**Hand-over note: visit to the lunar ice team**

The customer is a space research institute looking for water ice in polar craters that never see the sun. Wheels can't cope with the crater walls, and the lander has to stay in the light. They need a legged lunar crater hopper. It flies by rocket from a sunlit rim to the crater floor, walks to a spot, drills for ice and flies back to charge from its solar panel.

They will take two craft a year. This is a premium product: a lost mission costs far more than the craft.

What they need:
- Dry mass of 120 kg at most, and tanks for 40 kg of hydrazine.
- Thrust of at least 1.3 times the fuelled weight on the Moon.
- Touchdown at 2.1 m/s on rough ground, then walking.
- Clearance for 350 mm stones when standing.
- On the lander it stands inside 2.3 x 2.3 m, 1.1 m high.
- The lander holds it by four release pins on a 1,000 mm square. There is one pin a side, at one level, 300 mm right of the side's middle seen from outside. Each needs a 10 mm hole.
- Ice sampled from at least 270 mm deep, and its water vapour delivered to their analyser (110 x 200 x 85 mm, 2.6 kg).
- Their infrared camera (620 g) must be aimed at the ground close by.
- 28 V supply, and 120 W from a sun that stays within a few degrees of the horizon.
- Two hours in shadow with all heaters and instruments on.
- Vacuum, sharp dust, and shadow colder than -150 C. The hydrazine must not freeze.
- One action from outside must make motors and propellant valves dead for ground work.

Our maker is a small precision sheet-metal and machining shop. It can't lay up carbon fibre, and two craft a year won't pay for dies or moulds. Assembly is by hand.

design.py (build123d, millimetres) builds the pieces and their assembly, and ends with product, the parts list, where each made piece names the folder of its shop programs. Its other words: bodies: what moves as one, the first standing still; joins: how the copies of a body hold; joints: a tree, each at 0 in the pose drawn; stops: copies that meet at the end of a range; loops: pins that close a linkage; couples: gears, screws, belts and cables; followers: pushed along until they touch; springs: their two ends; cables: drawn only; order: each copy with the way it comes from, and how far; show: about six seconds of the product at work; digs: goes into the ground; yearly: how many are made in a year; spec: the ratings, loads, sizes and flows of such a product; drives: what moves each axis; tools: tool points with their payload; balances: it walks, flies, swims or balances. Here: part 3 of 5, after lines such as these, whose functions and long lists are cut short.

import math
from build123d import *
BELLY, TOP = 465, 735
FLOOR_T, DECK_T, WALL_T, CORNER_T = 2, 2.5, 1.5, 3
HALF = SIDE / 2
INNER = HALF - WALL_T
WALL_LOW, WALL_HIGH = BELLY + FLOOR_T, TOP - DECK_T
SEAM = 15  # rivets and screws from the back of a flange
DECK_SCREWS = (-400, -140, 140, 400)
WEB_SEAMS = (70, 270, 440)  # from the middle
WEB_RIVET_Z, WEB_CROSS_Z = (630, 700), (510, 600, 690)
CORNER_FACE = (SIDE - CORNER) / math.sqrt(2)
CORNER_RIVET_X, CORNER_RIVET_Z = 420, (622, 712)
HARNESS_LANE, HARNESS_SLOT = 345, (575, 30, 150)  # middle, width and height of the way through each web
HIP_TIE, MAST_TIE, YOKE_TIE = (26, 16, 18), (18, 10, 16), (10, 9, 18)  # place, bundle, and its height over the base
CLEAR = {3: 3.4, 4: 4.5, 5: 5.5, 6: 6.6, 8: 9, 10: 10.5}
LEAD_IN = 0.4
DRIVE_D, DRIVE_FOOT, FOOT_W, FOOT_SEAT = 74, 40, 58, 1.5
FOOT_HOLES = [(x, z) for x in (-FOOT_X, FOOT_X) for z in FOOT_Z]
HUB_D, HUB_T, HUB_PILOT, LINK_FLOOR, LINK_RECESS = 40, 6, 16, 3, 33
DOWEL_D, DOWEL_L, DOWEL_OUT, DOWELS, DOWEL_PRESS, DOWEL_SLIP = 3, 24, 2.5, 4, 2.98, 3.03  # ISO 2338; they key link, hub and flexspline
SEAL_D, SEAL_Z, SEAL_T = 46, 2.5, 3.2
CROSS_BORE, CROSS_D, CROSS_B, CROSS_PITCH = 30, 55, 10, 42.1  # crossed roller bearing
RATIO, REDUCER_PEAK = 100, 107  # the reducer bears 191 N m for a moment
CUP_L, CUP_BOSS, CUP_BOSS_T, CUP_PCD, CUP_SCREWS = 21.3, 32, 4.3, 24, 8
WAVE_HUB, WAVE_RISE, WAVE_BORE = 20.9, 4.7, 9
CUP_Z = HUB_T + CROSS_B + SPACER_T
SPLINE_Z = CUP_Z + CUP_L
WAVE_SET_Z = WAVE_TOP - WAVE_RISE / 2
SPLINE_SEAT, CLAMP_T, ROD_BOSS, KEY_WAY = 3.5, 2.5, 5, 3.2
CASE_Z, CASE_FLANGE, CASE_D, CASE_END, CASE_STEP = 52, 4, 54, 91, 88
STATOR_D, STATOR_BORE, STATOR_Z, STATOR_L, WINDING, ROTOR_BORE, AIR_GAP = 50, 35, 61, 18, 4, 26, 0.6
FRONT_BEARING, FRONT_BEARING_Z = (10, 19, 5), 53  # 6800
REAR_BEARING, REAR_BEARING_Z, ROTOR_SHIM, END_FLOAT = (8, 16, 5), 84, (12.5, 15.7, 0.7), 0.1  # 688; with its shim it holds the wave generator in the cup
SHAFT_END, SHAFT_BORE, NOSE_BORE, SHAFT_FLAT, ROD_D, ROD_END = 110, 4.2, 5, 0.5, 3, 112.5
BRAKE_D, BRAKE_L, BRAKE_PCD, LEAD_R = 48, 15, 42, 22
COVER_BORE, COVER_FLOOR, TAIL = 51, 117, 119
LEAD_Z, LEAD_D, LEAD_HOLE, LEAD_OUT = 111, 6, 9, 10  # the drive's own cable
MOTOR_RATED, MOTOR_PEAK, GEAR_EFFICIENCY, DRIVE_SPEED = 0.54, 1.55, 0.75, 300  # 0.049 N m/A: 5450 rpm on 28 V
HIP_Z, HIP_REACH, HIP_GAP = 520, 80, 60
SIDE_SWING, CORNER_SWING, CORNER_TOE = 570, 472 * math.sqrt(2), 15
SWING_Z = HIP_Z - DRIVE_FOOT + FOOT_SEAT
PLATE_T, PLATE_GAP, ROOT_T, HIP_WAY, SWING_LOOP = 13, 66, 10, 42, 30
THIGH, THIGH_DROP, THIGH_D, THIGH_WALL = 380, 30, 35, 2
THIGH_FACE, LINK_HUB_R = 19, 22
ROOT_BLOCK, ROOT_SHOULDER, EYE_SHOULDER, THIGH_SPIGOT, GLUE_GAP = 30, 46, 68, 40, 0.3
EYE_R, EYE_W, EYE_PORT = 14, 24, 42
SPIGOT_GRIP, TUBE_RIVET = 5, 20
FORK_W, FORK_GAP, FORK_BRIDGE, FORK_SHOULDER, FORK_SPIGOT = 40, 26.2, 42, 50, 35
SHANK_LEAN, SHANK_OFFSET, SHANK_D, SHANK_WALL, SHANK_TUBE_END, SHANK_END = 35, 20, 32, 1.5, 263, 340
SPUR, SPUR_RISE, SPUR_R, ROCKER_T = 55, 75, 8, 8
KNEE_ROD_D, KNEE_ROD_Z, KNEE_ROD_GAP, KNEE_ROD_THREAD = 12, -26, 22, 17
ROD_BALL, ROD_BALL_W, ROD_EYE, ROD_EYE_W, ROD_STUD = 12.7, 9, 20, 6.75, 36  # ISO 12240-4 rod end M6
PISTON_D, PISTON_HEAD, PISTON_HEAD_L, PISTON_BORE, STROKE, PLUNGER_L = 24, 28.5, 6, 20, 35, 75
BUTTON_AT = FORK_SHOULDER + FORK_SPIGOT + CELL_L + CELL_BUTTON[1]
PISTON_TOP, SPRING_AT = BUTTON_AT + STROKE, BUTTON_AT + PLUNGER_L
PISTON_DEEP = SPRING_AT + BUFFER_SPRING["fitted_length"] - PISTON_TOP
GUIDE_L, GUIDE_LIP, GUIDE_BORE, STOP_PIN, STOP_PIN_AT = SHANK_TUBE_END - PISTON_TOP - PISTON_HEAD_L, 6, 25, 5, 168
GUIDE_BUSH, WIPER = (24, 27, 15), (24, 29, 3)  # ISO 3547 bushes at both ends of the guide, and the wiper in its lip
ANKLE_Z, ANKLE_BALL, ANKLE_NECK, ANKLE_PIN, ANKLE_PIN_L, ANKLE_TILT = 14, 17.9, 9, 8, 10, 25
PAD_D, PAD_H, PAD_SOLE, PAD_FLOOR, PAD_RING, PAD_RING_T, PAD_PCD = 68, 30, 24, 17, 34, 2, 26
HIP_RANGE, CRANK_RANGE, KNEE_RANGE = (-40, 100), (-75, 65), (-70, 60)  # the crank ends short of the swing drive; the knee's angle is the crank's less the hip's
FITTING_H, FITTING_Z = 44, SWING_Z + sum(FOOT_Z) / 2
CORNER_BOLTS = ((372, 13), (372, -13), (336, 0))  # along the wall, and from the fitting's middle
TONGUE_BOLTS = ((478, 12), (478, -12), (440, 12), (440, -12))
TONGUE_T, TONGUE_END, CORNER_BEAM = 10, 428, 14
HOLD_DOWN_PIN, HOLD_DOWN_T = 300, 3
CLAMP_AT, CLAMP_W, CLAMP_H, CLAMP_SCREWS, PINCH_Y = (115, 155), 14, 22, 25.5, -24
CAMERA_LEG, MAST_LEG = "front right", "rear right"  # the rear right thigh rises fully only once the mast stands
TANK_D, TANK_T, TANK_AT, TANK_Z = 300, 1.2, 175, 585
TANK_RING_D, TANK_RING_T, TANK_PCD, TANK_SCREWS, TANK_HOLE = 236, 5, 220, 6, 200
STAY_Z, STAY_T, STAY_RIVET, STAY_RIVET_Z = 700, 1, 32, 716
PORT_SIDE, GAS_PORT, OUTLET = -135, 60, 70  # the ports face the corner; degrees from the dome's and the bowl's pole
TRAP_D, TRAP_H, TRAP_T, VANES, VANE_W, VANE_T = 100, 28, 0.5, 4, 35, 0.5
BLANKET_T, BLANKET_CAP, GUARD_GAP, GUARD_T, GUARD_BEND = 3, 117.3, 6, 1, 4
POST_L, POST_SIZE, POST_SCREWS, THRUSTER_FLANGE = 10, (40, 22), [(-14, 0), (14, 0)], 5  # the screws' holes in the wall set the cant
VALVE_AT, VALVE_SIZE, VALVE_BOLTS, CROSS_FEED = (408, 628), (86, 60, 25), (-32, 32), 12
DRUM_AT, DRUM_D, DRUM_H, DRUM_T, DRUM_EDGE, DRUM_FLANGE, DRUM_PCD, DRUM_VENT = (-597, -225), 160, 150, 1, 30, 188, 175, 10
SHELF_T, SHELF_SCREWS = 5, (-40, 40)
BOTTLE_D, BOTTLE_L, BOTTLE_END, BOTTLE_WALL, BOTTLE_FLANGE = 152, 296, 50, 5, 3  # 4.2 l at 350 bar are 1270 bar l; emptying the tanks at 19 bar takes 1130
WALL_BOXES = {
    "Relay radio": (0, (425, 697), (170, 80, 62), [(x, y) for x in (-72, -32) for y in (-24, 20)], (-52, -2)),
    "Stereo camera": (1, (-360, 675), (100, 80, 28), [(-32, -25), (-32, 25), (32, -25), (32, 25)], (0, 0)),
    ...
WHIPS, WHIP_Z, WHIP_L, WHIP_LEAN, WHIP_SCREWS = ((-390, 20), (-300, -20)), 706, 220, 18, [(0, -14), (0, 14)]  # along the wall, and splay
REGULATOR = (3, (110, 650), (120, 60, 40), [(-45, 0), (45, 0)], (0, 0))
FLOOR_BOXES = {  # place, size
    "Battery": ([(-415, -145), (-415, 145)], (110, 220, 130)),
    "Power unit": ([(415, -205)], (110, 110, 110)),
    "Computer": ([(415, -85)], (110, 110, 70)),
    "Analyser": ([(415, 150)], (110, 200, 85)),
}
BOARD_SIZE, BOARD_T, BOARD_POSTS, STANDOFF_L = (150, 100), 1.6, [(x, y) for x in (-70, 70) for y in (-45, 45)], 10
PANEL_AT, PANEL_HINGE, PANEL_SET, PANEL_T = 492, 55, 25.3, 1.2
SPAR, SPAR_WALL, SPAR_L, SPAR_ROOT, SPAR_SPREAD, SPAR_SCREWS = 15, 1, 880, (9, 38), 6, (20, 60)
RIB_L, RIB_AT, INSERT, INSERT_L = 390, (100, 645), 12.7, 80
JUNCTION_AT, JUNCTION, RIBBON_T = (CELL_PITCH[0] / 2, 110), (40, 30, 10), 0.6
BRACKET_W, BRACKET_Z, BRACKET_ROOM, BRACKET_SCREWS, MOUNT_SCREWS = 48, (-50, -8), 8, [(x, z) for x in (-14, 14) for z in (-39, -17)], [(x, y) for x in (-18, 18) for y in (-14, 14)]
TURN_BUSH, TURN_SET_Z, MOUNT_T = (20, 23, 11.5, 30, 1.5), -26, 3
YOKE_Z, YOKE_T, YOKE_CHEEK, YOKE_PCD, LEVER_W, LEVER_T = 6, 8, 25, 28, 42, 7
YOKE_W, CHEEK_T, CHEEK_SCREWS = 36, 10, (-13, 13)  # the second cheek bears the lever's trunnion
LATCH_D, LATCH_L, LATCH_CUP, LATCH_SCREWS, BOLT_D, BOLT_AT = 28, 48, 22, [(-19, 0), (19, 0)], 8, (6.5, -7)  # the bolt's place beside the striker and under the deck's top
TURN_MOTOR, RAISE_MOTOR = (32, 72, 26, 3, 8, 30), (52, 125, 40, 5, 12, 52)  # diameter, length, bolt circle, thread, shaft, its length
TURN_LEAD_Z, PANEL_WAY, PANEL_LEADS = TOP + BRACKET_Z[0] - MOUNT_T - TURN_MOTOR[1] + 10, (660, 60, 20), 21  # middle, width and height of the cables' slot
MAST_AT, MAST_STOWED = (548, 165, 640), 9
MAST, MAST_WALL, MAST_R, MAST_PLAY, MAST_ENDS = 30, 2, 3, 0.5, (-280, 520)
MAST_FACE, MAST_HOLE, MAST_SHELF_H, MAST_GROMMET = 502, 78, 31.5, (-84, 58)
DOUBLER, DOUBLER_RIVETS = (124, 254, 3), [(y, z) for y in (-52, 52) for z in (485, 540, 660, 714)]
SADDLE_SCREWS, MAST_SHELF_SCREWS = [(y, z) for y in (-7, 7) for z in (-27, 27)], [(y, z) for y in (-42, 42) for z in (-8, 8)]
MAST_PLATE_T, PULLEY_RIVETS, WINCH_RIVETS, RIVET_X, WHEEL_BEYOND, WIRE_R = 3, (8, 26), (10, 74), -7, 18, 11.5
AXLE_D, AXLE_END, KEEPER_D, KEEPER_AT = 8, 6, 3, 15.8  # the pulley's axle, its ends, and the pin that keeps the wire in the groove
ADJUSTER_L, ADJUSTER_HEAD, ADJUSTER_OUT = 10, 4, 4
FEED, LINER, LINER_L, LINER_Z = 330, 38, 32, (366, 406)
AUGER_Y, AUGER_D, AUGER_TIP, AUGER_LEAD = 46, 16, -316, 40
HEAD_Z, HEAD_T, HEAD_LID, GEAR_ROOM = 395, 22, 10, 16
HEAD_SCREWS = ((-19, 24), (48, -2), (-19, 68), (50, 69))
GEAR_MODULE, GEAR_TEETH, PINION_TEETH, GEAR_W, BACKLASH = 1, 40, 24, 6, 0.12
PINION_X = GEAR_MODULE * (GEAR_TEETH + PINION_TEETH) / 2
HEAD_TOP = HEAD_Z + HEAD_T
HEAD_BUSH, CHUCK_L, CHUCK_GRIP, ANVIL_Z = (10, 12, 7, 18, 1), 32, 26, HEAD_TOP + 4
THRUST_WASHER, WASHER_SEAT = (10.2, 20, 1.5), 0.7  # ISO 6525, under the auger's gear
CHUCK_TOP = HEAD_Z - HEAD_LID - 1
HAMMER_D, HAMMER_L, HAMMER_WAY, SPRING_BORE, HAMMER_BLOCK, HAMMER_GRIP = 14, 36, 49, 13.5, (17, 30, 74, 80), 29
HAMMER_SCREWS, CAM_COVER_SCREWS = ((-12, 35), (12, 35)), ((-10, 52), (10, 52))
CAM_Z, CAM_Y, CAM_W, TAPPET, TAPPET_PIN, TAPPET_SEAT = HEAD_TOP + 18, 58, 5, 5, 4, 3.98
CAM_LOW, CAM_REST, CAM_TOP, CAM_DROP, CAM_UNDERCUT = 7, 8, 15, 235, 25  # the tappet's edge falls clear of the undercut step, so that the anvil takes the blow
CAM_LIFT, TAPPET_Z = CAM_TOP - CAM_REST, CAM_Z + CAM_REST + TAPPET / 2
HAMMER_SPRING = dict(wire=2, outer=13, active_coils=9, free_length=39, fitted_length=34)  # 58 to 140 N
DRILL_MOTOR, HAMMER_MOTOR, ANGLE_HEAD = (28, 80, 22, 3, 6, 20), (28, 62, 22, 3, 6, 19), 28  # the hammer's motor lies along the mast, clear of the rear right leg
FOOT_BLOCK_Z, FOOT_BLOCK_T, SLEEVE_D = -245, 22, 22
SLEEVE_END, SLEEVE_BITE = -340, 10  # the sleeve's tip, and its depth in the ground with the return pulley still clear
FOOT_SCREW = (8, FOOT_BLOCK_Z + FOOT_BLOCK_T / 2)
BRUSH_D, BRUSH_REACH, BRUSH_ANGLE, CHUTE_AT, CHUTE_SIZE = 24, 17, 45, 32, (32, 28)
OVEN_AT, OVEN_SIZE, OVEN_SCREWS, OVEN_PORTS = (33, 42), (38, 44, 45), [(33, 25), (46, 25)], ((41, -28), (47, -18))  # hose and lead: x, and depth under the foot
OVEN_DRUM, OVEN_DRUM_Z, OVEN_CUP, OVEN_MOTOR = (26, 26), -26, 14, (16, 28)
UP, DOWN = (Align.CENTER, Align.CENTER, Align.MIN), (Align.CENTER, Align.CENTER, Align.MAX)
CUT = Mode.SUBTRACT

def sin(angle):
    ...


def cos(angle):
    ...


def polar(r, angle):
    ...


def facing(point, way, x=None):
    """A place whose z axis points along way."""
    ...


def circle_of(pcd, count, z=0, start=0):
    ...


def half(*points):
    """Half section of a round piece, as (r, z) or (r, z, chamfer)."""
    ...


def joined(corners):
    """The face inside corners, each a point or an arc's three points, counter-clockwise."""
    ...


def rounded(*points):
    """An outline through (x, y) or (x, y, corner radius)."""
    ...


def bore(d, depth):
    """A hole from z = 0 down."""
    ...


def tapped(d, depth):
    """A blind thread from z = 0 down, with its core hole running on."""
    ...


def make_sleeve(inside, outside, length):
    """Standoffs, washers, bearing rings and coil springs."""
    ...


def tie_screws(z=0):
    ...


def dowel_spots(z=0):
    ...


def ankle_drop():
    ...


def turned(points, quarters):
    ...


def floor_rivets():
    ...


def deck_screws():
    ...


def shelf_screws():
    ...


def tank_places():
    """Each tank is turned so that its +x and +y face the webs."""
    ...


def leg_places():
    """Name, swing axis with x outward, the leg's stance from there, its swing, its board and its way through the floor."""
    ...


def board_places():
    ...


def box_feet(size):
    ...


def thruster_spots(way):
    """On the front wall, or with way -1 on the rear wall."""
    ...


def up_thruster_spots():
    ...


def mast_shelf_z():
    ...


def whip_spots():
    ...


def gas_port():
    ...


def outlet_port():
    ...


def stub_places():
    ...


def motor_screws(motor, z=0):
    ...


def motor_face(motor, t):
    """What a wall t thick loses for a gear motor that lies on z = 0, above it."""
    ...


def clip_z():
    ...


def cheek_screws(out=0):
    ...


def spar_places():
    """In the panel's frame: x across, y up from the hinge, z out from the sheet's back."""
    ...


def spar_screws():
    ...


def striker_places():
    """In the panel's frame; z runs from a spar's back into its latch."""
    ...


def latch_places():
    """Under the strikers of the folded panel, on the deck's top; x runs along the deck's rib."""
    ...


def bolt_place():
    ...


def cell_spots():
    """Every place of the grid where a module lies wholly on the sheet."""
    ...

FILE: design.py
def make_winch_drum():
    """z = 0 is the mast's middle."""
    r, barrel = DRILL_MOTOR[4] / 2 + 0.01, WIRE_R - 0.5
    with BuildPart() as drum:
        revolve(half((r, -12.5), (9, -12.5, 0.3), (9, -5), (14, -5, 0.3), (14, -3), (barrel, -3), (barrel, 5), (14, 5), (14, 7, 0.3), (r, 7)), Axis.Z)
        with Locations(facing((0, -9, -9), (0, -1, 0))):
            add(bore(4, 9), mode=CUT)
        with Locations((WIRE_R + 0.5, 0)):  # a wire's swaged end sits behind each flange
            Hole(0.75)
    return drum.part


def make_return_pulley():
    r, groove, end = AXLE_D / 2 + 0.015, WIRE_R - 0.5, MAST / 2 - 0.1
    with BuildPart() as pulley:
        revolve(half((r, -end), (6, -end, 0.3), (6, -3), (14, -3, 0.3), (14, -1), (groove, -1), (groove, 1), (14, 1), (14, 3, 0.3), (6, 3), (6, end, 0.3), (r, end)), Axis.Z)
    return pulley.part


def make_wire_adjuster():
    """A hollow screw: the wire's swaged ball lies behind it, and turning it in tightens the wire."""
    with BuildPart() as screw:
        revolve(half((0.6, -ADJUSTER_L), (2, -ADJUSTER_L, 0.4), (2, 0), (3.5, 0), (3.5, ADJUSTER_HEAD, 0.4), (0.6, ADJUSTER_HEAD)), Axis.Z)
    return screw.part


def head_outline():
    return rounded((-24, -24, 8), (30, -24, 8), (54, -4, 10), (55, HAMMER_BLOCK[2], 5), (-24, HAMMER_BLOCK[2], 5))


def gear_ways():
    """Where a key reaches the gears' set screws."""
    return [facing((x, HAMMER_BLOCK[2], GEAR_W + 5), (0, 1, 0)) for x in (0, PINION_X)]


def make_head_case():
    """Its underside lies on z = 0, with the room for the gears."""
    gear, pinion = GEAR_MODULE * GEAR_TEETH / 2 + 2.5, GEAR_MODULE * PINION_TEETH / 2 + 3.5
    with BuildPart() as case:
        with BuildSketch():
            add(head_outline())
            RectangleRounded(LINER, LINER, 4.5, mode=CUT)
        extrude(amount=HEAD_T)
        with Locations((0, AUGER_Y)):
            Cylinder(gear, GEAR_ROOM, align=UP, mode=CUT)
            Hole(HEAD_BUSH[1] / 2)
            with Locations((PINION_X, 0)):
                Cylinder(pinion, GEAR_ROOM, align=UP, mode=CUT)
        with Locations((PINION_X, AUGER_Y, HEAD_T)):
            add(motor_face(DRILL_MOTOR, HEAD_T - GEAR_ROOM), mode=CUT)
        with Locations(*[Pos(x, y) * Rot(180, 0, 0) for x, y in HEAD_SCREWS]):
            add(tapped(4, 9), mode=CUT)
        with Locations(*[(x, y, HEAD_T) for x, y in HAMMER_SCREWS]):
            add(bore(4, HEAD_T - GEAR_ROOM), mode=CUT)
        with Locations(*gear_ways()):
            add(bore(CLEAR[4], HAMMER_BLOCK[2] - AUGER_Y), mode=CUT)
        with Locations((2 * WIRE_R, 0, HEAD_T)):  # the feed wire's adjuster
            add(tapped(4, ADJUSTER_L + 2), mode=CUT)
    return case.part


def make_head_lid():
    with BuildPart() as lid:
        with BuildSketch():
            add(head_outline())
            RectangleRounded(LINER, LINER, 4.5, mode=CUT)
        extrude(amount=HEAD_LID)
        for d, spots in ((HEAD_BUSH[1], [(0, AUGER_Y)]), (CLEAR[4], HEAD_SCREWS), (4, [(2 * WIRE_R, 0)])):
            with Locations(*spots):
                Hole(d / 2)
        with Locations((0, AUGER_Y, HEAD_LID)):
            add(bore(THRUST_WASHER[1] + 0.2, WASHER_SEAT), mode=CUT)
    return lid.part


def make_head_liner():
    with BuildPart() as liner:
        with BuildSketch():
            RectangleRounded(LINER - 0.1, LINER - 0.1, 4.5)
            RectangleRounded(MAST + MAST_PLAY, MAST + MAST_PLAY, MAST_R + 0.1, mode=CUT)
        extrude(amount=LINER_L)
    return liner.part


def teeth(count, start):
    """Outline of a 20 degree involute spur gear, with a tooth start pitches from +x."""
    pitch = GEAR_MODULE * count / 2
    base, tip, root = pitch * cos(20), pitch + GEAR_MODULE, pitch - 1.25 * GEAR_MODULE

    def flank(r):
        rolled = [math.degrees(math.tan(a) - a) for a in (math.radians(20), math.acos(min(base / r, 1)))]
        return 90 / count - math.degrees(BACKLASH / 2 / pitch) + rolled[0] - rolled[1]

    return joined([[Vector(*polar(r, 360 * (k + start) / count + way * flank(r))) for r in (root, pitch, tip)[::-way]] for k in range(count) for way in (-1, 1)])


def spur_gear(count, start, hub, hole, high):
    with BuildPart() as gear:
        extrude(teeth(count, start), GEAR_W)
        Cylinder(hub / 2, high, align=UP)
        fillet(gear.edges().sort_by(SortBy.LENGTH)[-2:].sort_by(Axis.Z)[0], 0.6)
        Hole(hole / 2 + 0.01)
        with Locations(facing((0, -hub / 2, GEAR_W + 4), (0, -1, 0))):
            add(bore(4, hub / 2), mode=CUT)
    return gear.part


def make_auger_gear():
    return spur_gear(GEAR_TEETH, 0, 20, HEAD_BUSH[0], GEAR_ROOM - 2.2)


def make_auger_pinion():
    return spur_gear(PINION_TEETH, 0.5, 15, DRILL_MOTOR[4], GEAR_ROOM - 2)


def make_auger_spindle():
    """z = 0 is the chuck's shoulder; the hammer strikes its top."""
    r, top = HEAD_BUSH[0] / 2 - 0.02, ANVIL_Z - CHUCK_TOP
    with BuildPart() as spindle:
        revolve(half((5.01, -CHUCK_L), (10, -CHUCK_L, 1), (10, 0, LEAD_IN), (r, 0), (r, top, 0.6), (0, top), (0, CHUCK_GRIP - CHUCK_L), (5.01, CHUCK_GRIP - CHUCK_L)), Axis.Z)
        with Locations((0, SHAFT_FLAT - r, HEAD_Z - CHUCK_TOP + GEAR_W + 5)):
            Box(10, 10, 7, align=(Align.CENTER, Align.MAX, Align.CENTER), mode=CUT)
        with Locations(facing((0, -10, -20), (0, -1, 0))):
            add(bore(5, 10), mode=CUT)
    return spindle.part


def make_auger():
    """z = 0 is the end of its 10 mm shank."""
    r, length = AUGER_D / 2, CHUCK_TOP - CHUCK_L + CHUCK_GRIP - AUGER_TIP
    turns = (length - 70) // AUGER_LEAD
    with BuildSketch(Plane.XY.offset(8 - length)) as section:
        Circle(r)
        with Locations((r + 1, 0), (-r - 1, 0)):
            Circle(5, mode=CUT)
    flutes = Solid.extrude_linear_with_rotation(section.sketch.face(), (0, 0, 0), (0, 0, AUGER_LEAD), 360)
    with BuildPart() as auger:
        revolve(half((0, 0), (5, 0, 0.6), (5, -45), (r, -50), (r, 8 - length + turns * AUGER_LEAD), (0, 8 - length + turns * AUGER_LEAD)), Axis.Z)
        with Locations((0, -4.5, CHUCK_L - CHUCK_GRIP - 20)):
            Box(10, 10, 10, align=(Align.CENTER, Align.MAX, Align.CENTER), mode=CUT)
        with Locations(*[(0, 0, k * AUGER_LEAD) for k in range(int(turns))]):
            add(flutes)
        with BuildSketch(Plane.YZ):  # the carbide cutter
            Polygon((0, -length), (r, 4 - length), (r, 8 - length), (-r, 8 - length), (-r, 4 - length), align=None)
        extrude(amount=1.5, both=True)
    return auger.part


def make_hammer_block():
    """It stands on the head's top, z = 0."""
    wide, back, face, high = HAMMER_BLOCK
    deep = ANVIL_Z - HEAD_TOP + HAMMER_L + HAMMER_SPRING["fitted_length"]
    with BuildPart() as block:
        extrude(rounded((-wide, back), (wide, back), (wide, face), (-wide, face)), high)
        with Locations((0, AUGER_Y)):
            Cylinder(HAMMER_D / 2, HAMMER_WAY, align=UP, mode=CUT)
            Cylinder(SPRING_BORE / 2, deep, align=UP, mode=CUT)
        with BuildSketch(Plane.XZ.offset(-face)):  # room of the cam and the tappet
            with Locations((0, CAM_Z - HEAD_TOP + 5)):
                SlotCenterToCenter(10, 2 * CAM_TOP + 1, rotation=90)
        extrude(amount=face - CAM_Y + 1, mode=CUT)
        with BuildSketch(Plane.XZ.offset(-face)):
            with Locations((0, TAPPET_Z - HEAD_TOP + CAM_LIFT / 2)):
                SlotCenterToCenter(CAM_LIFT + TAPPET + 2, TAPPET + 0.2, rotation=90)
        extrude(amount=face - AUGER_Y, mode=CUT)
        with Locations(*[(x, y, high) for x, y in HAMMER_SCREWS]):
            CounterBoreHole(CLEAR[4] / 2, 4, high - HAMMER_GRIP)
        with Locations(*[facing((x, face, z), (0, 1, 0)) for x, z in CAM_COVER_SCREWS]):
            add(tapped(4, 9), mode=CUT)
    return block.part


def make_cam_cover():
    wide = HAMMER_BLOCK[0]
    with BuildPart() as plate:
        with BuildSketch():
            add(rounded((-wide, 1, 3), (wide, 1, 3), (wide, 60, 3), (-wide, 60, 3)))
            with Locations(*CAM_COVER_SCREWS):
                Circle(CLEAR[4] / 2, mode=CUT)
        extrude(amount=MOUNT_T)
        with Locations((0, CAM_Z - HEAD_TOP, MOUNT_T)):
            add(motor_face(HAMMER_MOTOR, MOUNT_T), mode=CUT)
    return plate.part

def make_hammer_cam():
    """A snail of two half circles: one turn lifts the tappet, which then drops off its hooked tip."""
    middle, hook = (CAM_LOW + CAM_TOP) / 2, Vector(CAM_TOP, 0) - Vector(*polar(CAM_TOP - CAM_LOW + 4, CAM_UNDERCUT))
    with BuildPart() as cam:
        with BuildSketch(Plane.XY.rotated((0, 0, CAM_DROP))) as snail:
            with BuildLine():
                ThreePointArc((-middle, 0), ((CAM_TOP - middle) / 2, -(CAM_TOP + middle) / 2), (CAM_TOP, 0))
                Polyline((CAM_TOP, 0), hook, (-middle, 0))
            make_face()
            with Locations(((CAM_LOW - middle) / 2, 0)):
                Circle((CAM_LOW + middle) / 2)
            fillet(snail.vertices().sort_by_distance(hook)[0], 2.1)
            fillet(snail.vertices().sort_by_distance((CAM_TOP, 0))[0], 0.5)
        extrude(amount=CAM_W)
        Cylinder(CAM_LOW - 0.5, CAM_W + 7, align=UP)
        Hole(HAMMER_MOTOR[4] / 2 + 0.01)
        with Locations(facing((0, -CAM_LOW, CAM_W + 3.5), (0, -1, 0))):
            add(bore(3, CAM_LOW), mode=CUT)
    return cam.part


def make_hammer():
    r = HAMMER_D / 2 - 0.025
    with BuildPart() as hammer:
        revolve(half((0, 0), (r, 0, 1), (r, HAMMER_L, LEAD_IN), (0, HAMMER_L)), Axis.Z)
        with Locations(facing((0, 0, TAPPET_Z - ANVIL_Z), (0, 1, 0))):
            Hole(TAPPET_SEAT / 2)
    return hammer.part


def make_hammer_tappet(pin=TAPPET_PIN):
    """Its square nose rides on the cam, and in the block's slot; its shoulder lies on z = 0."""
    with BuildPart() as tappet:
        Box(TAPPET, TAPPET, CAM_Y + CAM_W + 0.5 - AUGER_Y - HAMMER_D / 2, align=DOWN)
        Cylinder(pin / 2, HAMMER_D - 1, align=UP)
    return tappet.part


def make_hammer_motor():
    """Its face lies on z = 0; the motor stands off its angle head along +y, and its lead leaves at the end."""
    d, length, pcd, thread, shaft, _ = HAMMER_MOTOR
    with BuildPart() as motor:
        Box(d + 2, d + 2, ANGLE_HEAD + 2, align=DOWN)
        chamfer(motor.edges(), 1.5)
        with Locations(facing((0, d / 2 + 1, -ANGLE_HEAD / 2 - 2), (0, 1, 0))):
            add(Solid.revolve(half((0, -1), (d / 2 - 2, -1), (d / 2 - 2, 0), (d / 2, 0, 0.4), (d / 2, 0.45 * length, 0.4), (d / 2 - 0.8, 0.45 * length), (d / 2 - 0.8, length, 1), (3.5, length), (3.5, length + 3), (0, length + 3)), 360, Axis.Z))
        Cylinder(d / 4, 2, align=UP)
        with Locations((0, 0, 2)):
            add(bore(shaft + 0.2, 7), mode=CUT)
        with Locations(*circle_of(pcd, 4, start=45)):
            add(bore(thread, 2 * thread + 1), mode=CUT)
    return motor.part


def brush_place():
    return Pos(0, AUGER_Y, FOOT_BLOCK_T) * Rot(0, 0, BRUSH_ANGLE) * Pos(BRUSH_REACH, 0)


def make_drill_foot():
    """It guides the auger; the brush sweeps cuttings down the chute beside it into the oven."""
    with BuildPart() as foot:
        with BuildSketch():
            add(rounded((-22, -22, 5), (28, -22, 5), (28, 18, 6), (52, 18, 5), (52, AUGER_Y + 18, 5), (-22, AUGER_Y + 18, 5)))
            with Locations((-MAST_PLAY / 2, 0)):
                RectangleRounded(MAST + MAST_PLAY, MAST + MAST_PLAY, MAST_R + 0.1, mode=CUT)
        extrude(amount=FOOT_BLOCK_T)
        with Locations((0, AUGER_Y)):
            Hole(SLEEVE_D / 2)
        with BuildSketch(Plane.XY.offset(FOOT_BLOCK_T)):
            with Locations((CHUTE_AT, AUGER_Y)):
                RectangleRounded(*CHUTE_SIZE, 5)
        extrude(amount=-FOOT_BLOCK_T, mode=CUT)
        with Locations((2 * WIRE_R, 0), *OVEN_SCREWS):
            Hole(CLEAR[4] / 2)
        with Locations(brush_place()):
            add(tapped(4, 10), mode=CUT)
        for d, x in ((7.5, -22), (4, 28)):
            with Locations(facing((x, FOOT_SCREW[0], FOOT_BLOCK_T / 2), (x, 0, 0))):
                add(bore(d, 15), mode=CUT)
    return foot.part


def oven_drum_place():
    return facing((CHUTE_AT, AUGER_Y, OVEN_DRUM_Z), (0, 1, 0), (0, 0, 1))


def oven_ports():
    return [facing((x, OVEN_AT[1] - OVEN_SIZE[1] / 2 - 5, z), (0, -1, 0)) for x, z in OVEN_PORTS]


def make_sample_oven():
    """It hangs under the foot, z = 0. The drum's cup fills under the hopper, is sealed and baked at the hose's port after a quarter turn, and empties after a half."""
    d, long = OVEN_DRUM
    with BuildPart() as oven:
        with Locations(OVEN_AT):
            Box(*OVEN_SIZE, align=DOWN)
        fillet(oven.edges().filter_by(Axis.Z), 3)
        with BuildSketch():
            with Locations((CHUTE_AT, AUGER_Y)):
                RectangleRounded(*CHUTE_SIZE, 5)
        with BuildSketch(Plane.XY.offset(OVEN_DRUM_Z + d / 2 - 3)):
            with Locations((CHUTE_AT, AUGER_Y)):
                RectangleRounded(OVEN_CUP, OVEN_CUP, 5)
        loft(mode=CUT)
        with Locations((CHUTE_AT, AUGER_Y, OVEN_DRUM_Z)):
            add(bore(OVEN_CUP + 4, OVEN_SIZE[2]), mode=CUT)
        with Locations(oven_drum_place()):
            Cylinder(d / 2 + 0.03, long + 0.2, mode=CUT)
        with Locations(facing((CHUTE_AT, OVEN_AT[1] + OVEN_SIZE[1] / 2, OVEN_DRUM_Z), (0, 1, 0))):
            Cylinder(OVEN_MOTOR[0] / 2, OVEN_MOTOR[1], align=UP)
        with Locations(*oven_ports()):
            Cylinder(3, 5, align=DOWN)
        with Locations(*OVEN_SCREWS):
            add(bore(4, 10), mode=CUT)
    return oven.part


def make_oven_drum():
    """Its cup faces +x."""
    d, long = OVEN_DRUM
    with BuildPart() as drum:
        Cylinder(d / 2, long)
        with Locations(facing((d / 2, 0, 0), (1, 0, 0))):
            add(bore(OVEN_CUP, d / 2), mode=CUT)
    return drum.part


def make_auger_sleeve():
    """The cuttings rise in it; its sharp end anchors the drill."""
    r, low = SLEEVE_D / 2 + 0.03, SLEEVE_END - FOOT_BLOCK_Z
    with BuildPart() as sleeve:
        revolve(half((8.5, low), (9, low), (r, low + 6), (r, FOOT_BLOCK_T, 0.3), (8.5, FOOT_BLOCK_T)), Axis.Z)
    return sleeve.part


def make_brush():
    """A disc of bristles that sweeps the flutes."""
    r = BRUSH_D / 2
    with BuildPart() as brush:
        revolve(half((2.1, 0), (4.5, 0), (4.5, 3), (r, 2), (r, 9), (4.5, 8), (4.5, 10), (2.1, 10)), Axis.Z)
        with Locations((-BRUSH_REACH, 0)):  # the bristles that the auger bends aside are left out
            Cylinder(AUGER_D / 2 + 0.1, 10, align=UP, mode=CUT)
    return brush.part


def make_hammer_spring():
    spring = HAMMER_SPRING
    return make_sleeve(spring["outer"] - 2 * spring["wire"], spring["outer"], spring["fitted_length"])


# How it goes together: each stage notes its copies' places and bodies, their joins, and the way each comes in

PLACES, BODIES, JOINS, JOINTS, COUPLES, DRIVES, STOPS, LOOPS, SPRINGS, FOLLOWERS, TOOLS = {}, {"body": []}, [], [], [], [], [], [], [], [], []
FLIP, OVERHEAD = Rot(180, 0, 0), [(0, 0, 300)]


def point(place):
    return [round(v, 4) for v in place.position]


def vector(place, way=(0, 0, 1)):
    return [round(v, 6) for v in (place * Pos(*way)).position - place.position]


def z_at(z):
    return Pos(0, 0, z)


def X(length):
    return length, 0, 0


def Y(length):
    return 0, length, 0


def Z(length):
    return 0, 0, length


class Stage:
    """Pieces that are put together in one frame, on one body unless another is named."""

    def __init__(self, frame=Pos(), body="body"):
        self.frame, self.body, self.steps = frame, body, []

    def copy(self, name, place=Pos(), body=None, **joins):
        PLACES.setdefault(name, []).append(self.frame * place)
        copy = f"{name}-{len(PLACES[name])}"
        BODIES.setdefault(body or self.body, []).append(copy)
        JOINS.extend([copy, other, kind] for kind, others in joins.items() for other in ([others] if isinstance(others, str) else others))
        return copy

    def step(self, copies, *moves):
        self.steps.append({"put": copies, **({"path": [vector(self.frame, move) for move in moves]} if moves else {})})
        return copies

    def put(self, name, place, *moves, body=None, **joins):
        return self.step([self.copy(name, place, body, **joins)], *moves)[0]

    def fix(self, name, places, travel=None, body=None, then=(), **joins):
        """Screws, nuts, rivets and bushes: each comes in along its own axis."""
        ways, travel = {}, travel or 5 + float(name.partition("x")[2] or 10)
        for place in places:
            ways.setdefault(tuple(vector(place, Z(travel))), []).append(self.copy(name, place, body, **joins))
        return [copy for way, copies in ways.items() for copy in self.step(copies, way, *then)]

    def bearing(self, name, place, move, outer=None, inner=None, outer_join={}, inner_join={}):
        return self.step([self.copy(f"{name} outer ring", place, outer, **outer_join), self.copy(f"{name} inner ring", place, inner, **inner_join)], move)

    def aside(self, place=Pos(), body=None):
        return Stage(self.frame * place, body or self.body)

    def take(self, name, group, *moves):
        self.steps.append({"group": name, "steps": group.steps})
        self.step([f"@{name}"], *moves)

    def joint(self, name, kind, on, moves, place, span=None, **words):
        place = self.frame * place
        JOINTS.append({"name": name, "type": kind, "on": on, "moves": moves, "at": point(place), "axis": vector(place), **({"range": list(span)} if span else {}), **words})


def build_drive(stage, place, name, case, link, turn, span, *moves, sense=1, speed=DRIVE_SPEED, **words):
    """One drive, built aside and brought in; its output is turned by turn."""
    drive, rotor, out, axis = stage.aside(place, case), f"{name} rotor", Rot(0, 0, turn), Rot(90 - 90 * sense, 0, 0)
    drive.put("Drive housing", Pos())
    drive.bearing("Output bearing", z_at(HUB_T), Z(-15), inner=link)
    nose = drive.aside()
    ring = nose.put("Bearing ring", Pos())
    nose.put("Output seal", z_at(SEAL_Z), Z(10), press=ring)
    drive.take(f"{name} nose", nose, Z(-15))
    flange = drive.aside(out, link)
    hub = flange.put("Output hub", Pos())
    flange.fix("Dowel 3x24", dowel_spots(-DOWEL_OUT), 25, press=hub)
    drive.take(f"{name} flange", flange, Z(-30))
    spacer = drive.put("Hub spacer", out * z_at(HUB_T + CROSS_B), Z(35), body=link, glue=hub)  # retaining compound helps the screws' grip at a landing
    cup = drive.put("Flexspline", out * z_at(CUP_Z), Z(35), body=link, glue=[spacer, hub])
    clamp = drive.aside(out * z_at(CUP_Z + CUP_BOSS_T), link)
    rod = clamp.put("Encoder rod", z_at(-2), Z(15), glue=clamp.put("Clamp ring", Pos()))
    drive.take(f"{name} clamp", clamp, Z(35))
    drive.fix("Output screw M4x16", [out * screw for screw in circle_of(CUP_PCD, CUP_SCREWS, CUP_Z + CUP_BOSS_T + CLAMP_T)], 40, link)
    drive.put("Circular spline", z_at(SPLINE_Z), Z(80))
    wave = drive.put("Wave generator", z_at(SPLINE_Z), Z(80), body=rotor)
    shield = drive.put("Motor shield", Pos(), Z(80))
    drive.bearing("Front bearing", z_at(FRONT_BEARING_Z), Z(60), inner=rotor, outer_join={"press": shield})  # seat N7; the shaft slides in
    spindle = drive.aside(body=rotor)
    shaft = spindle.put("Rotor shaft", Pos(), glue=wave)
    magnets = spindle.put("Rotor", z_at(STATOR_Z - 2), Z(-45), glue=shaft)
    drive.take(f"{name} spindle", spindle, Z(80))
    drive.fix("Set screw M3x5", [facing((0, SHAFT_FLAT - WAVE_BORE / 2 - 5, WAVE_SET_Z), Y(-1))], 40, rotor)
    drive.fix("Drive stopper", [facing((0, -DRIVE_D / 2, WAVE_SET_Z), Y(-1))], press=shield)
    drive.bearing("Rear bearing", z_at(REAR_BEARING_Z), Z(35), inner=rotor, inner_join={"press": shaft})  # seat k5; the case slides on
    motor = drive.aside()
    shell = motor.put("Motor case", Pos())
    motor.put("Rotor shim", z_at(REAR_BEARING_Z + REAR_BEARING[2] + END_FLOAT), Z(-45), glue=shell)  # bonded, so that it stays in the case as that is lowered
    stator = motor.put("Stator", z_at(STATOR_Z), Z(-65), glue=shell)
    drive.take(f"{name} motor", motor, Z(65))
    drive.fix("Cap screw M3x55", tie_screws(CASE_Z + CASE_FLANGE))
    drive.step([drive.copy("Brake body", z_at(CASE_END)), drive.copy("Brake disc", z_at(CASE_END), rotor)], Z(30))
    drive.put("Encoder ring", z_at(SHAFT_END - 2.5), Z(15), body=rotor, glue=shaft)
    drive.put("Encoder magnet", z_at(ROD_END - 2), Z(10), body=link, glue=rod)
    drive.put("Encoder board", z_at(CASE_END + BRAKE_L), Z(15))
    cover = drive.put("Tail cover", Pos(), Z(35))
    drive.fix("Button screw M3x35", circle_of(BRAKE_PCD, 3, TAIL, 90))
    drive.put("Lead bush", facing((0, -CASE_D / 2, LEAD_Z), Y(-1)), Y(-15), glue=cover)
    stage.take(f"{name} drive", drive, *moves)
    drive.joint(name, "hinge", case, link, axis, span, **words)
    drive.joint(rotor, "hinge", case, rotor, axis)
    COUPLES.append({"follows": rotor, "drive": name, "ratio": -RATIO, "between": [wave, cup], "unit": True})
    gain = RATIO * GEAR_EFFICIENCY
    DRIVES.append({"joint": name, "by": [stator, magnets], "rated": int(MOTOR_RATED * gain), "peak": min(round(MOTOR_PEAK * gain), REDUCER_PEAK), "speed": speed, "brake": True})


def output_screws(place, turn):
    return [place * Rot(0, 0, turn) * screw * FLIP for screw in circle_of(CUP_PCD, CUP_SCREWS, -LINK_FLOOR)]


def foot_screws(place, grip):
    return [place * facing((x, -DRIVE_FOOT - grip, z), Y(-1)) for x, z in FOOT_HOLES]


def tube_rivets(d, *places):
    return [place * side * z_at(d / 2) for place in places for side in (Pos(), FLIP)]


def leg_plane():
    """In the hip plate's frame: x out, y up, z across, in the thigh's middle plane."""
    return Pos(HIP_REACH, THIGH_FACE - HIP_GAP / 2, HIP_Z) * Rot(90, 0, 0)


THIGH_AT = Rot(0, 0, -THIGH_DROP)
KNEE_AT = THIGH_AT * Pos(THIGH, 0)
SHANK_AT = Pos(KNEE_AT.position) * Rot(0, 0, -90 - SHANK_LEAN)
THIGH_DRIVE, KNEE_DRIVE = z_at(THIGH_FACE), z_at(THIGH_FACE - HIP_GAP) * Rot(0, 180, 0)
SWING_DRIVE = z_at(SWING_Z) * Rot(0, 0, -90)


def down_shank(x):
    return facing((x, SHANK_OFFSET, 0), X(1), Y(1))


def build_shank(shank, name):
    """Fork, buffer and foot, in the fork's frame."""
    piston, foot = f"{name} piston", f"{name} foot"
    fork = shank.put("Knee fork", Pos())
    shank.put("Load cell", down_shank(FORK_SHOULDER + FORK_SPIGOT), X(15), glue=fork)
    tube = shank.put("Shank tube", Pos(FORK_SHOULDER, SHANK_OFFSET), X(70), glue=fork)
    shank.fix("Long rivet", tube_rivets(SHANK_D, Pos(FORK_SHOULDER + TUBE_RIVET, SHANK_OFFSET)))
    if name == CAMERA_LEG:
        collars = [Pos(x, SHANK_OFFSET) * Rot(0, 90, 0) for x in CLAMP_AT]
        shank.step([shank.copy("Shank clamp", collar, clamp=tube) for collar in collars], X(190))
        shank.fix("Cap screw M4x16", [collar * facing((8, PINCH_Y, 0), X(1)) for collar in collars])
        shank.put("Shank camera", Pos(0, SHANK_OFFSET + CLAMP_H), Y(20))
        shank.fix("Cap screw M4x16", [collar * facing((x, CLAMP_H - 10, 0), Y(-1)) for collar in collars for x in (-CLAMP_SCREWS, CLAMP_SCREWS)], 60)
    seat, sleeve = down_shank(SPRING_AT), shank.aside(down_shank(SHANK_TUBE_END))
    shank.put("Spring plunger", down_shank(BUTTON_AT), X(170))
    spring = shank.put("Buffer spring", seat, X(100))
    rod = shank.put("Piston", down_shank(PISTON_TOP), X(180), body=piston)
    guide = sleeve.put("Piston guide", Pos(), glue=tube)
    sleeve.fix("Guide bush", [z_at(GUIDE_BUSH[2] - GUIDE_L) * FLIP, z_at(GUIDE_LIP - WIPER[2] - GUIDE_BUSH[2])], 25, press=guide)
    sleeve.fix("Piston wiper", [z_at(GUIDE_LIP - WIPER[2])], glue=guide)
    shank.take(f"{name} guide", sleeve, X(215))
    pin = shank.put("Spring pin 5x32", Pos(STOP_PIN_AT, SHANK_OFFSET, -SHANK_D / 2) * Rot(0, 0, 180), Z(40), press=tube)
    ankle = Pos(SHANK_END, SHANK_OFFSET) * Rot(0, 0, 90 + SHANK_LEAN) * Rot(-90, 0, 0) * z_at(-ankle_drop())
    sole = shank.aside(ankle * z_at(-ANKLE_Z), foot)
    sole.put("Foot pad", Pos())
    sole.put("Ankle ball", z_at(ANKLE_Z), Z(25), body=piston, press=rod)
    sole.put("Pad ring", z_at(PAD_FLOOR), Z(45))
    sole.fix("Button screw M3x8", circle_of(PAD_PCD, 3, PAD_FLOOR + PAD_RING_T))
    shank.take(foot, sole, vector(ankle, Z(-25)))
    shank.joint(f"{name} buffer", "slide", shank.body, piston, down_shank(SHANK_TUBE_END) * FLIP, (0, STROKE))
    shank.joint(f"{name} ankle", "ball", piston, foot, ankle, (-ANKLE_TILT, ANKLE_TILT), holds_by="load", after={f"{name} hip": 20})
    STOPS.extend([{"joint": f"{name} buffer", "at": 0, "between": [rod, guide]}, {"joint": f"{name} buffer", "at": STROKE, "between": [rod, pin]}])
    SPRINGS.append({"copy": spring, "from": [shank.body, point(shank.frame * seat)], "to": [piston, point(shank.frame * down_shank(PISTON_TOP + PISTON_DEEP))]})


def build_leg(craft, name, swing, toe, reach):
    hip, thigh, shank, rocker, link = (f"{name} {part}" for part in ("hip plate", "thigh", "shank", "rocker", "rod"))
    leg = craft.aside(swing * Rot(0, 0, toe), hip)
    leg.fix("Hip tie", [Pos(HIP_TIE[0], 0, SWING_Z - PLATE_T) * FLIP], glue=leg.put("Hip plate", z_at(SWING_Z)))
    build_drive(leg, Rot(0, 0, -toe) * SWING_DRIVE, f"{name} swing", "body", hip, toe, (-reach - toe, reach - toe), Z(30))
    leg.fix("Output screw M4x10", output_screws(SWING_DRIVE, 0))
    plane = leg_plane()
    folded = {f"{name} knee": CRANK_RANGE[1] - HIP_RANGE[1], **({"mast swing": 90 - MAST_STOWED} if name == MAST_LEG else {})}  # the thigh rises fully only with the knee bent
    for part, place, joint, body, turn, span in (("Thigh root", THIGH_DRIVE, "hip", thigh, -THIGH_DROP, HIP_RANGE), ("Knee rocker", KNEE_DRIVE, "crank", rocker, 180 - SPUR_RISE, CRANK_RANGE)):
        side = leg.aside(plane)
        build_drive(side, place, f"{name} {joint}", hip, body, turn, span, **({"after": folded} if body == thigh else {"sense": -1}))
        end = side.put(part, THIGH_AT if body == thigh else place * Rot(0, 0, turn), vector(place, Z(-15)), body=body)
        side.fix("Output screw M4x10", output_screws(place, turn), body=body)
        if body == thigh:
            root = end
        else:
            rod = side.aside(Pos(*polar(SPUR, SPUR_RISE), KNEE_ROD_Z) * THIGH_AT, link)
            rod.put("Knee rod", facing(X(KNEE_ROD_GAP), X(1)))
            for eye, on in ((Pos(), rocker), (Pos(THIGH, 0) * Rot(0, 0, 180), shank)):
                rod.fix("Thin nut M6", [eye * facing(X(KNEE_ROD_GAP), X(-1))])
                rod.step([rod.copy("Rod end", eye), rod.copy("Rod end ball", eye, on)], vector(eye, X(-25)))
            side.take(link, rod, Z(20))
            side.fix("Cap screw M6x20", [Pos(*polar(SPUR, SPUR_RISE), KNEE_ROD_Z + ROD_BALL_W / 2)], body=rocker)
            rod.joint(f"{name} rod end", "hinge", rocker, link, Pos())  # both rod ends are balls, which work in one plane
            LOOPS.append({"between": [link, shank], "at": point(rod.frame * Pos(THIGH, 0)), "axis": vector(rod.frame)})
        leg.take(f"{name} {joint} side", side, Z(2), vector(plane * place, Z(60)), Z(130))
        leg.fix("Cap screw M5x20", foot_screws(plane * place, PLATE_T - FOOT_SEAT))
    limb = leg.aside(plane, thigh)
    tube = limb.put("Thigh tube", THIGH_AT * Pos(ROOT_SHOULDER, 0), vector(THIGH_AT, X(50)), glue=root)
    knee, eye_at = limb.aside(), KNEE_AT * Rot(0, 0, 180)
    eye = knee.put("Knee eye", eye_at, glue=tube)
    knee.fix("Knee bush", [KNEE_AT * side * z_at(EYE_W / 2) for side in (Pos(), FLIP)], press=eye)
    limb.take(f"{name} knee eye", knee, vector(THIGH_AT, X(50)))
    limb.fix("Long rivet", tube_rivets(THIGH_D, THIGH_AT * Pos(ROOT_SHOULDER + TUBE_RIVET, 0), eye_at * Pos(EYE_SHOULDER + TUBE_RIVET, 0)), 7)
    lower = limb.aside(SHANK_AT, shank)
    build_shank(lower, name)
    limb.take(shank, lower, vector(THIGH_AT, X(80)))
    limb.fix("Knee pin", [KNEE_AT * z_at(FORK_W / 2)], 60, shank)
    limb.fix("Lock nut M8", [KNEE_AT * FLIP * z_at(FORK_W / 2)], 20, shank)
    limb.fix("Cap screw M6x16", [Pos(KNEE_AT.position) * Pos(*polar(SPUR, SPUR_RISE), KNEE_ROD_Z - ROD_BALL_W / 2) * FLIP], body=shank)
    limb.joint(f"{name} knee", "hinge", thigh, shank, KNEE_AT, KNEE_RANGE)
    leg.steps += limb.steps
    craft.take(f"{name} leg", leg, vector(swing, X(200)))
    if reach > 30:
        craft.fix("Cap screw M5x20", foot_screws(swing * SWING_DRIVE, CORNER_BEAM - FOOT_SEAT))
    else:
        for way, screws in ((1, slice(2)), (-1, slice(2, 4))):
            craft.fix("Cap screw M5x40", foot_screws(swing * SWING_DRIVE, SIDE_SWING - DRIVE_FOOT - INNER)[screws], 65, then=[vector(swing, Y(15 * way)), *OVERHEAD])


def on_wall(k, x=0, z=0):
    """A place on the outside of wall k: x along it, y up, z out."""
    return Rot(0, 0, 90 * k) * facing((x, -HALF, z), Y(-1), X(1))


def inside(place, t=WALL_T):
    return place * z_at(-t) * FLIP


def on_corner(angle):
    """The frame of a corner plate."""
    return Rot(0, 0, angle) * facing(X(CORNER_FACE), X(-1), Y(-1))


def under_floor(spots):
    return [Pos(x, y, BELLY) * FLIP for x, y in spots]


def valve_places():
    return [Rot(0, 0, 90 * k) * facing((way * WALL_T / 2, -VALVE_AT[0], VALVE_AT[1]), X(way), Y(way)) for k in (0, 2) for way in (-1, 1)]


def thruster_places():
    return [on_wall(k) * spot for k, way in ((0, 1), (2, -1)) for spot in thruster_spots(way)]


def up_thruster_places():
    return [on_wall(2) * spot for spot in up_thruster_spots()]


def box_place(name):
    k, (x, z), *_ = WALL_BOXES[name]
    return on_wall(k, x, z)


def regulator_place():
    return on_wall(REGULATOR[0], *REGULATOR[1]) * z_at(-WALL_T) * Rot(0, 180, 0)


def build_sheet(craft, name, place, nuts, *moves):
    """A wall or web with the clinch nuts under its top flange."""
    sheet = craft.aside()
    copy = sheet.put(name, place)
    sheet.fix("Clinch nut M4", [Pos(x, y, WALL_HIGH - WALL_T) * FLIP for x, y in nuts], 5, press=copy)
    craft.take(copy.lower(), sheet, *moves)


def build_hull(craft):
    floor, web = craft.put("Floor", z_at(BELLY)), SEAM - WALL_T / 2
    craft.fix("Standoff M3x10", [board * Pos(*post, BELLY) for board in board_places() for post in BOARD_POSTS], -15, press=floor)
    craft.fix("Floor grommet", [leg[5] * z_at(BELLY) for leg in leg_places()])
    build_sheet(craft, "Long web", facing(Y(-WALL_T / 2), Y(1), X(-1)), [(way * x, web) for x in WEB_SEAMS[:2] for way in (-1, 1)], Z(40))
    for k in (0, 2):
        turn = Rot(0, 0, 90 * k)
        build_sheet(craft, "Half web", turn * facing(X(-WALL_T / 2), X(1), Y(1)), turned([(web, -y) for y in WEB_SEAMS[:2]], [k]), Z(280))
        craft.fix("Short rivet", [turn * facing((web, WALL_T / 2, z), Y(1)) for z in WEB_CROSS_Z])
    craft.fix("Slot grommet", [Rot(0, 0, 90 * k) * facing((-WALL_T / 2, -HARNESS_LANE, HARNESS_SLOT[0]), X(1), Y(1)) for k in range(4)])
    for k, name in enumerate(("Front wall", "Right wall", "Rear wall", "Left wall")):
        build_sheet(craft, name, Rot(0, 0, 90 * k), turned([(x, SEAM - HALF) for x in DECK_SCREWS], [k]) + shelf_screws() * (k == 3), vector(on_wall(k), Z(60)))
        craft.fix("Short rivet", [on_wall(k, -web if k == 3 else web, z) for z in WEB_RIVET_Z])
    craft.fix("Rivet", under_floor(floor_rivets()))
    for name, swing, _, reach, *_ in leg_places():
        if reach > 30:
            craft.put("Corner fitting", swing * z_at(FITTING_Z), vector(swing, X(-60)), Z(280))
    for k in range(4):
        craft.put("Hold-down plate", on_wall(k, 0, FITTING_Z), vector(on_wall(k), Z(15)))
        craft.fix("Cap screw M6x16", [on_wall(k, x, FITTING_Z + z) * z_at(HOLD_DOWN_T) for x, z in CORNER_BOLTS])
        craft.fix("Cap screw M6x12", [on_wall(k, -x, FITTING_Z + z) for x, z in CORNER_BOLTS])
    for k in (0, 2):
        turn = Rot(0, 0, 90 * k)
        craft.put("Side fitting", turn * z_at(FITTING_Z), vector(turn, Y(-90)))
        craft.fix("Cap screw M6x12", [turn * facing((WALL_T / 2, -y, FITTING_Z + z), X(1)) for y, z in TONGUE_BOLTS], 42, then=[vector(turn, Y(20)), *OVERHEAD])
        craft.fix("Wall grommet", [on_wall(k, 0, SWING_Z + LEAD_Z) * z_at(-WALL_T)])
    for angle in (-135, -45, 45, 135):
        craft.put("Panel corner" if angle == -135 else "Corner plate", on_corner(angle), vector(on_corner(angle), Z(60)), Z(150))
    craft.fix("Plate rivet", [on_wall(k, way * CORNER_RIVET_X, z) for k in range(4) for way in (-1, 1) for z in CORNER_RIVET_Z])
    craft.fix("Corner grommet", [on_corner(-135) * Pos(0, PANEL_WAY[0])])


def build_outfit(craft):
    """Thrusters, boards, valves and instruments."""
    walls = thruster_places()
    craft.fix("Thruster post", walls + up_thruster_places())
    craft.fix("Thruster", [place * z_at(POST_L) for place in walls], 55)
    craft.fix("Up thruster", [place * z_at(POST_L) for place in up_thruster_places()], 55)
    craft.fix("Cap screw M4x16", [inside(place * Pos(*screw)) for place in walls + up_thruster_places() for screw in POST_SCREWS], 45, then=OVERHEAD)
    craft.fix("Driver board", [board * z_at(BELLY + STANDOFF_L) for board in board_places()], 10)
    craft.fix("Button screw M3x6", [board * Pos(*post, BELLY + STANDOFF_L + BOARD_T) for board in board_places() for post in BOARD_POSTS])
    craft.fix("Valve block", valve_places(), 40, then=OVERHEAD)
    craft.fix("Cap screw M4x60", [place * Pos(x, 0, VALVE_SIZE[2]) for place in valve_places()[::2] for x in VALVE_BOLTS])
    craft.fix("Lock nut M4", [place * Pos(x, 0, VALVE_SIZE[2]) for place in valve_places()[1::2] for x in VALVE_BOLTS])
    for name, (*_, screws, _) in WALL_BOXES.items():
        craft.fix(name, [box_place(name)], 30)
        craft.fix("Cap screw M4x10", [inside(box_place(name) * Pos(*screw)) for screw in screws], 38, then=OVERHEAD)
    craft.fix("Stub antenna", [box_place("Relay radio") * place for place in stub_places()])
    craft.fix("Whip antenna", [on_wall(3) * whip for whip in whip_spots()], 20)
    craft.fix("Cap screw M4x10", [inside(on_wall(3) * whip * Pos(*screw)) for whip in whip_spots() for screw in WHIP_SCREWS], 38, then=OVERHEAD)
    craft.fix("Regulator", [regulator_place()], 40, then=OVERHEAD)
    craft.fix("Cap screw M4x10", [inside(regulator_place() * Pos(*screw)) for screw in REGULATOR[3]])


def build_tanks(craft):
    for k, place in enumerate(tank_places()):
        tank, ports = craft.aside(place), Rot(0, 0, PORT_SIDE)
        bowl = tank.put("Tank bowl", FLIP)
        outlet, = tank.fix("Tank port", [outlet_port()], weld=bowl)
        tank.put("Tank trap", ports, vector(ports, (-6, 0, 6)), Z(150), weld=[bowl, outlet])
        for vane in range(VANES):
            tank.put("Tank vane", ports * Rot(0, 0, 360 * (vane + 0.5) / VANES) * Rot(90, 0, 0) * z_at(-VANE_T / 2), Z(150), weld=bowl)
        dome = tank.put("Tank dome", Pos(), Z(150), weld=bowl)
        tank.fix("Tank port", [gas_port()], weld=dome)
        tank.put("Tank ring", z_at(WALL_LOW - TANK_Z), Z(-80), weld=bowl)
        tank.step([tank.copy("Tank stay", Rot(0, 0, angle) * z_at(STAY_Z - TANK_Z), weld=dome) for angle in (0, -90)], Z(50))
        for name, way in (("Heater blanket", 1), ("Tank blanket", -1)):
            tank.put(name, Pos(), vector(ports, Y(170 * way)), glue=[bowl, dome])
        tank.fix("Pole blanket", [Pos()], 45, glue=dome)
        tank.fix("Pole blanket", [FLIP], 45, glue=bowl)
        craft.take(f"tank {k + 1}", tank, Z(350))
        craft.put("Tank guard", place * z_at(BELLY - TANK_Z) * FLIP * Rot(0, 0, 30), Z(-45))
        craft.fix("Button screw M5x10", [place * screw * FLIP for screw in circle_of(TANK_PCD, TANK_SCREWS, BELLY - GUARD_T - TANK_Z, 15)])
    craft.fix("Rivet", [Rot(0, 0, 90 * k) * facing((TANK_AT + x, -WALL_T / 2 - STAY_T, STAY_RIVET_Z), Y(-1)) for k in range(4) for x in (-STAY_RIVET, STAY_RIVET)])


def build_boxes(craft):
    for name, (spots, size) in FLOOR_BOXES.items():
        for x, y in spots:
            craft.put(name, Pos(x, y, WALL_LOW), Z(3), X(-math.copysign(25, x)), *[Z(22), Y(155)] * (name == "Analyser"), Z(270))
        craft.fix("Button screw M5x12", under_floor([(x + u, y + v) for x, y in spots for u, v in box_feet(size)]))


def build_deck(craft):
    deck = craft.aside()
    deck.put("Deck", z_at(WALL_HIGH))
    for latch, side in zip(latch_places(), ("left", "front")):
        name = f"{side} latch"
        parts = deck.step([deck.copy("Panel latch", latch), deck.copy("Latch bolt", latch * bolt_place(), name)], Z(-20))
        deck.fix("Button screw M4x8", [latch * Pos(*screw) for screw in LATCH_SCREWS])
        deck.joint(name, "hinge", "body", name, latch * bolt_place(), (0, 180), after={"panel fold": 90})
        DRIVES.append({"joint": name, "by": parts, "rated": 0.5, "peak": 0.8, "speed": 60, "brake": True})
    craft.take("deck", deck, Z(200))
    craft.fix("Button screw M4x8", [Pos(x, y, TOP) for x, y in deck_screws()])
    drum = craft.aside(Pos(*DRUM_AT, TOP))
    drum.put("Drum shelf", Pos())
    drum.put("Helium bottle", z_at(SHELF_T), Z(190))
    drum.fix("Drum can", [z_at(SHELF_T + BOTTLE_FLANGE)], 150)
    drum.fix("Drum base", [FLIP], 180)
    drum.fix("Cap screw M4x16", circle_of(DRUM_PCD, 4, SHELF_T + BOTTLE_FLANGE + DRUM_T, 45))
    drum.fix("Lock nut M4", [place * FLIP for place in circle_of(DRUM_PCD, 4, -DRUM_T, 45)])
    craft.take("drum", drum, X(-60))
    craft.fix("Button screw M4x12", [Pos(x, y, TOP + SHELF_T) for x, y in shelf_screws()])


def build_motor(stage, name, motor, place, joint, case, body, screw, grip, span, rating, sense=1, turn=0):
    """A gear motor, screwed on from its shaft's side, its case turned by turn; rating: rated and peak torque, and speed."""
    parts = stage.step([stage.copy(name, place * Rot(0, 0, turn), case), stage.copy(f"{name} shaft", place, body)], vector(place, Z(-motor[5] - 10)))
    stage.fix(screw, [place * spot for spot in motor_screws(motor, grip)], body=case)
    if joint:
        stage.joint(joint, "hinge", case, body, place * Rot(90 - 90 * sense, 0, 0), span)
        DRIVES.append({"joint": joint, "by": parts, **dict(zip(("rated", "peak", "speed"), rating)), "brake": bool(span)})
    return parts


def on_flat(place, motor, z, length):
    """A set screw on a motor shaft's flat."""
    return place * facing((0, SHAFT_FLAT - motor[4] / 2 - length, z), Y(-1))


PANEL_FRAME = Pos(-PANEL_AT, -PANEL_AT, TOP) * Rot(0, 0, -45)

TURN_MOTOR_AT = z_at(BRACKET_Z[0] - MOUNT_T)
RAISE_MOTOR_AT = facing((-YOKE_CHEEK - YOKE_T, 0, PANEL_HINGE), X(1), Y(-1))
PANEL_SHEET_AT = facing((0, PANEL_SET + PANEL_T, PANEL_HINGE), Y(-1), X(1))


def build_panel_foot(craft):
    foot = craft.aside(PANEL_FRAME)
    bracket = foot.put("Turn bracket", Pos())
    foot.fix("Turn bush", [z_at(BRACKET_Z[1]), z_at(BRACKET_Z[0] + BRACKET_ROOM) * FLIP], 25, press=bracket)
    foot.put("Turn spindle", Pos(), Z(50), body="yoke")
    foot.put("Circlip", z_at(clip_z() - 1.25), Z(-15), body="yoke")
    motor = foot.aside()
    motor.put("Turn mount", z_at(BRACKET_Z[0]))
    build_motor(motor, "Turn motor", TURN_MOTOR, TURN_MOTOR_AT, "panel turn", "body", "yoke", "Cap screw M3x8", MOUNT_T, (-170, 170), (4, 6, 12), turn=-90)
    foot.take("turn motor", motor, Z(-40))
    foot.fix("Cap screw M4x10", [Pos(x, y, BRACKET_Z[0] - MOUNT_T) * FLIP for x, y in MOUNT_SCREWS])
    foot.fix("Set screw M4x6", [on_flat(Pos(), TURN_MOTOR, TURN_SET_Z, 6)], 25, "yoke")
    craft.take("panel foot", foot, vector(PANEL_FRAME, Y(-40)))
    craft.fix("Cap screw M5x10", [on_corner(-135) * Pos(x, TOP + z, CORNER_T) for x, z in BRACKET_SCREWS])


def build_panel(craft):
    top = craft.aside(PANEL_FRAME, "yoke")
    top.fix("Yoke tie", [facing((0, -18, YOKE_TIE[0]), Y(-1), Z(1))], glue=top.put("Panel yoke", Pos(), Z(20)))
    top.fix("Cap screw M4x20", circle_of(YOKE_PCD, 4, YOKE_Z + YOKE_T, 45))
    build_motor(top, "Raise motor", RAISE_MOTOR, RAISE_MOTOR_AT, "panel fold", "yoke", "panel", "Button screw M5x16", YOKE_T, (0, 90), (30, 45, 12), -1)
    lever = top.put("Panel lever", z_at(PANEL_HINGE), X(50), body="panel")
    top.put("Spring pin 5x24", z_at(PANEL_HINGE - 12), Z(30), body="panel", press=lever)
    cheek = top.aside()
    cheek.fix("Turn bush", [facing((YOKE_CHEEK, 0, PANEL_HINGE), X(-1))], 25, press=cheek.put("Yoke cheek", Pos()))
    top.take("yoke cheek", cheek, X(25))
    top.fix("Cap screw M4x16", cheek_screws(CHEEK_T))
    wing = top.aside(PANEL_SHEET_AT, "panel")
    sheet = wing.put("Panel", Pos())
    for place, striker in zip(spar_places(), striker_places()):
        spar = wing.put("Panel spar", place, Z(-20), glue=sheet)
        wing.put("Spar insert", place, vector(place, Y(-INSERT_L - 10)), glue=spar)
        wing.put("Panel striker", striker, Z(-20), glue=spar)
    wing.step([wing.copy("Panel rib", Pos(way * RIB_AT[0], RIB_AT[1], -SPAR / 2) * Rot(0, 0, -90 * way), glue=sheet) for way in (-1, 1)], Z(-20))
    wing.fix("Solar module", [Pos(x, y, PANEL_T) for x, y in cell_spots()], glue=sheet)
    wing.put("Junction box", Pos(*JUNCTION_AT), Z(-20), glue=sheet)
    top.take("panel", wing, Z(150))
    top.fix("Button screw M4x25", [PANEL_SHEET_AT * Pos(x, y, PANEL_T) for x, y in spar_screws()], body="panel")
    craft.steps += top.steps


MAST_FRAME = facing(MAST_AT, (0, cos(MAST_STOWED), sin(MAST_STOWED)), X(1))
MAST_DRIVE = facing((MAST_FACE, *MAST_AT[1:]), X(-1), Y(-1))
PULLEY_AT, WINCH_AT = facing((WIRE_R, 0, MAST_ENDS[0] - WHEEL_BEYOND), Y(1), X(1)), facing((WIRE_R, 0, MAST_ENDS[1] + WHEEL_BEYOND), Y(-1), Z(1))
WINCH_MOTOR_AT = WINCH_AT * z_at(-MAST / 2 - MAST_PLATE_T)
AUGER_MOTOR_AT = Pos(PINION_X, AUGER_Y, HEAD_TOP) * FLIP
CAM_AT = facing((0, CAM_Y, CAM_Z), Y(1), X(1))
CAM_MOTOR_AT = facing((0, HAMMER_BLOCK[2] + MOUNT_T, CAM_Z), Y(-1), X(-1))


def build_mast_drive(craft):
    (x, y, z), seat = MAST_AT, craft.aside()
    craft.put("Mast doubler", on_wall(1, y) * z_at(-WALL_T - DOUBLER[2]), X(-40), Z(280))
    craft.fix("Plate rivet", [on_wall(1, y + u, v) for u, v in DOUBLER_RIVETS])
    seat.put("Mast shelf", Pos(x, y, mast_shelf_z()))
    build_drive(seat, MAST_DRIVE, "mast swing", "body", "mast", 90 - MAST_STOWED, (0, 90 - MAST_STOWED), Z(20), sense=-1, speed=30)
    seat.fix("Cap screw M5x40", foot_screws(MAST_DRIVE, MAST_SHELF_H))
    craft.take("mast drive on its shelf", seat, X(-80), Z(200))
    craft.fix("Cap screw M6x12", [on_wall(1, y + u, mast_shelf_z() + v) for u, v in MAST_SHELF_SCREWS])
    craft.fix("Mast grommet", [on_wall(1, y + MAST_GROMMET[0], z + MAST_GROMMET[1]) * z_at(-WALL_T)])


def wire_adjusters():
    return [Pos(2 * WIRE_R, 0, HEAD_TOP + ADJUSTER_OUT), Pos(2 * WIRE_R, 0, HEAD_Z - HEAD_LID - ADJUSTER_OUT) * FLIP]
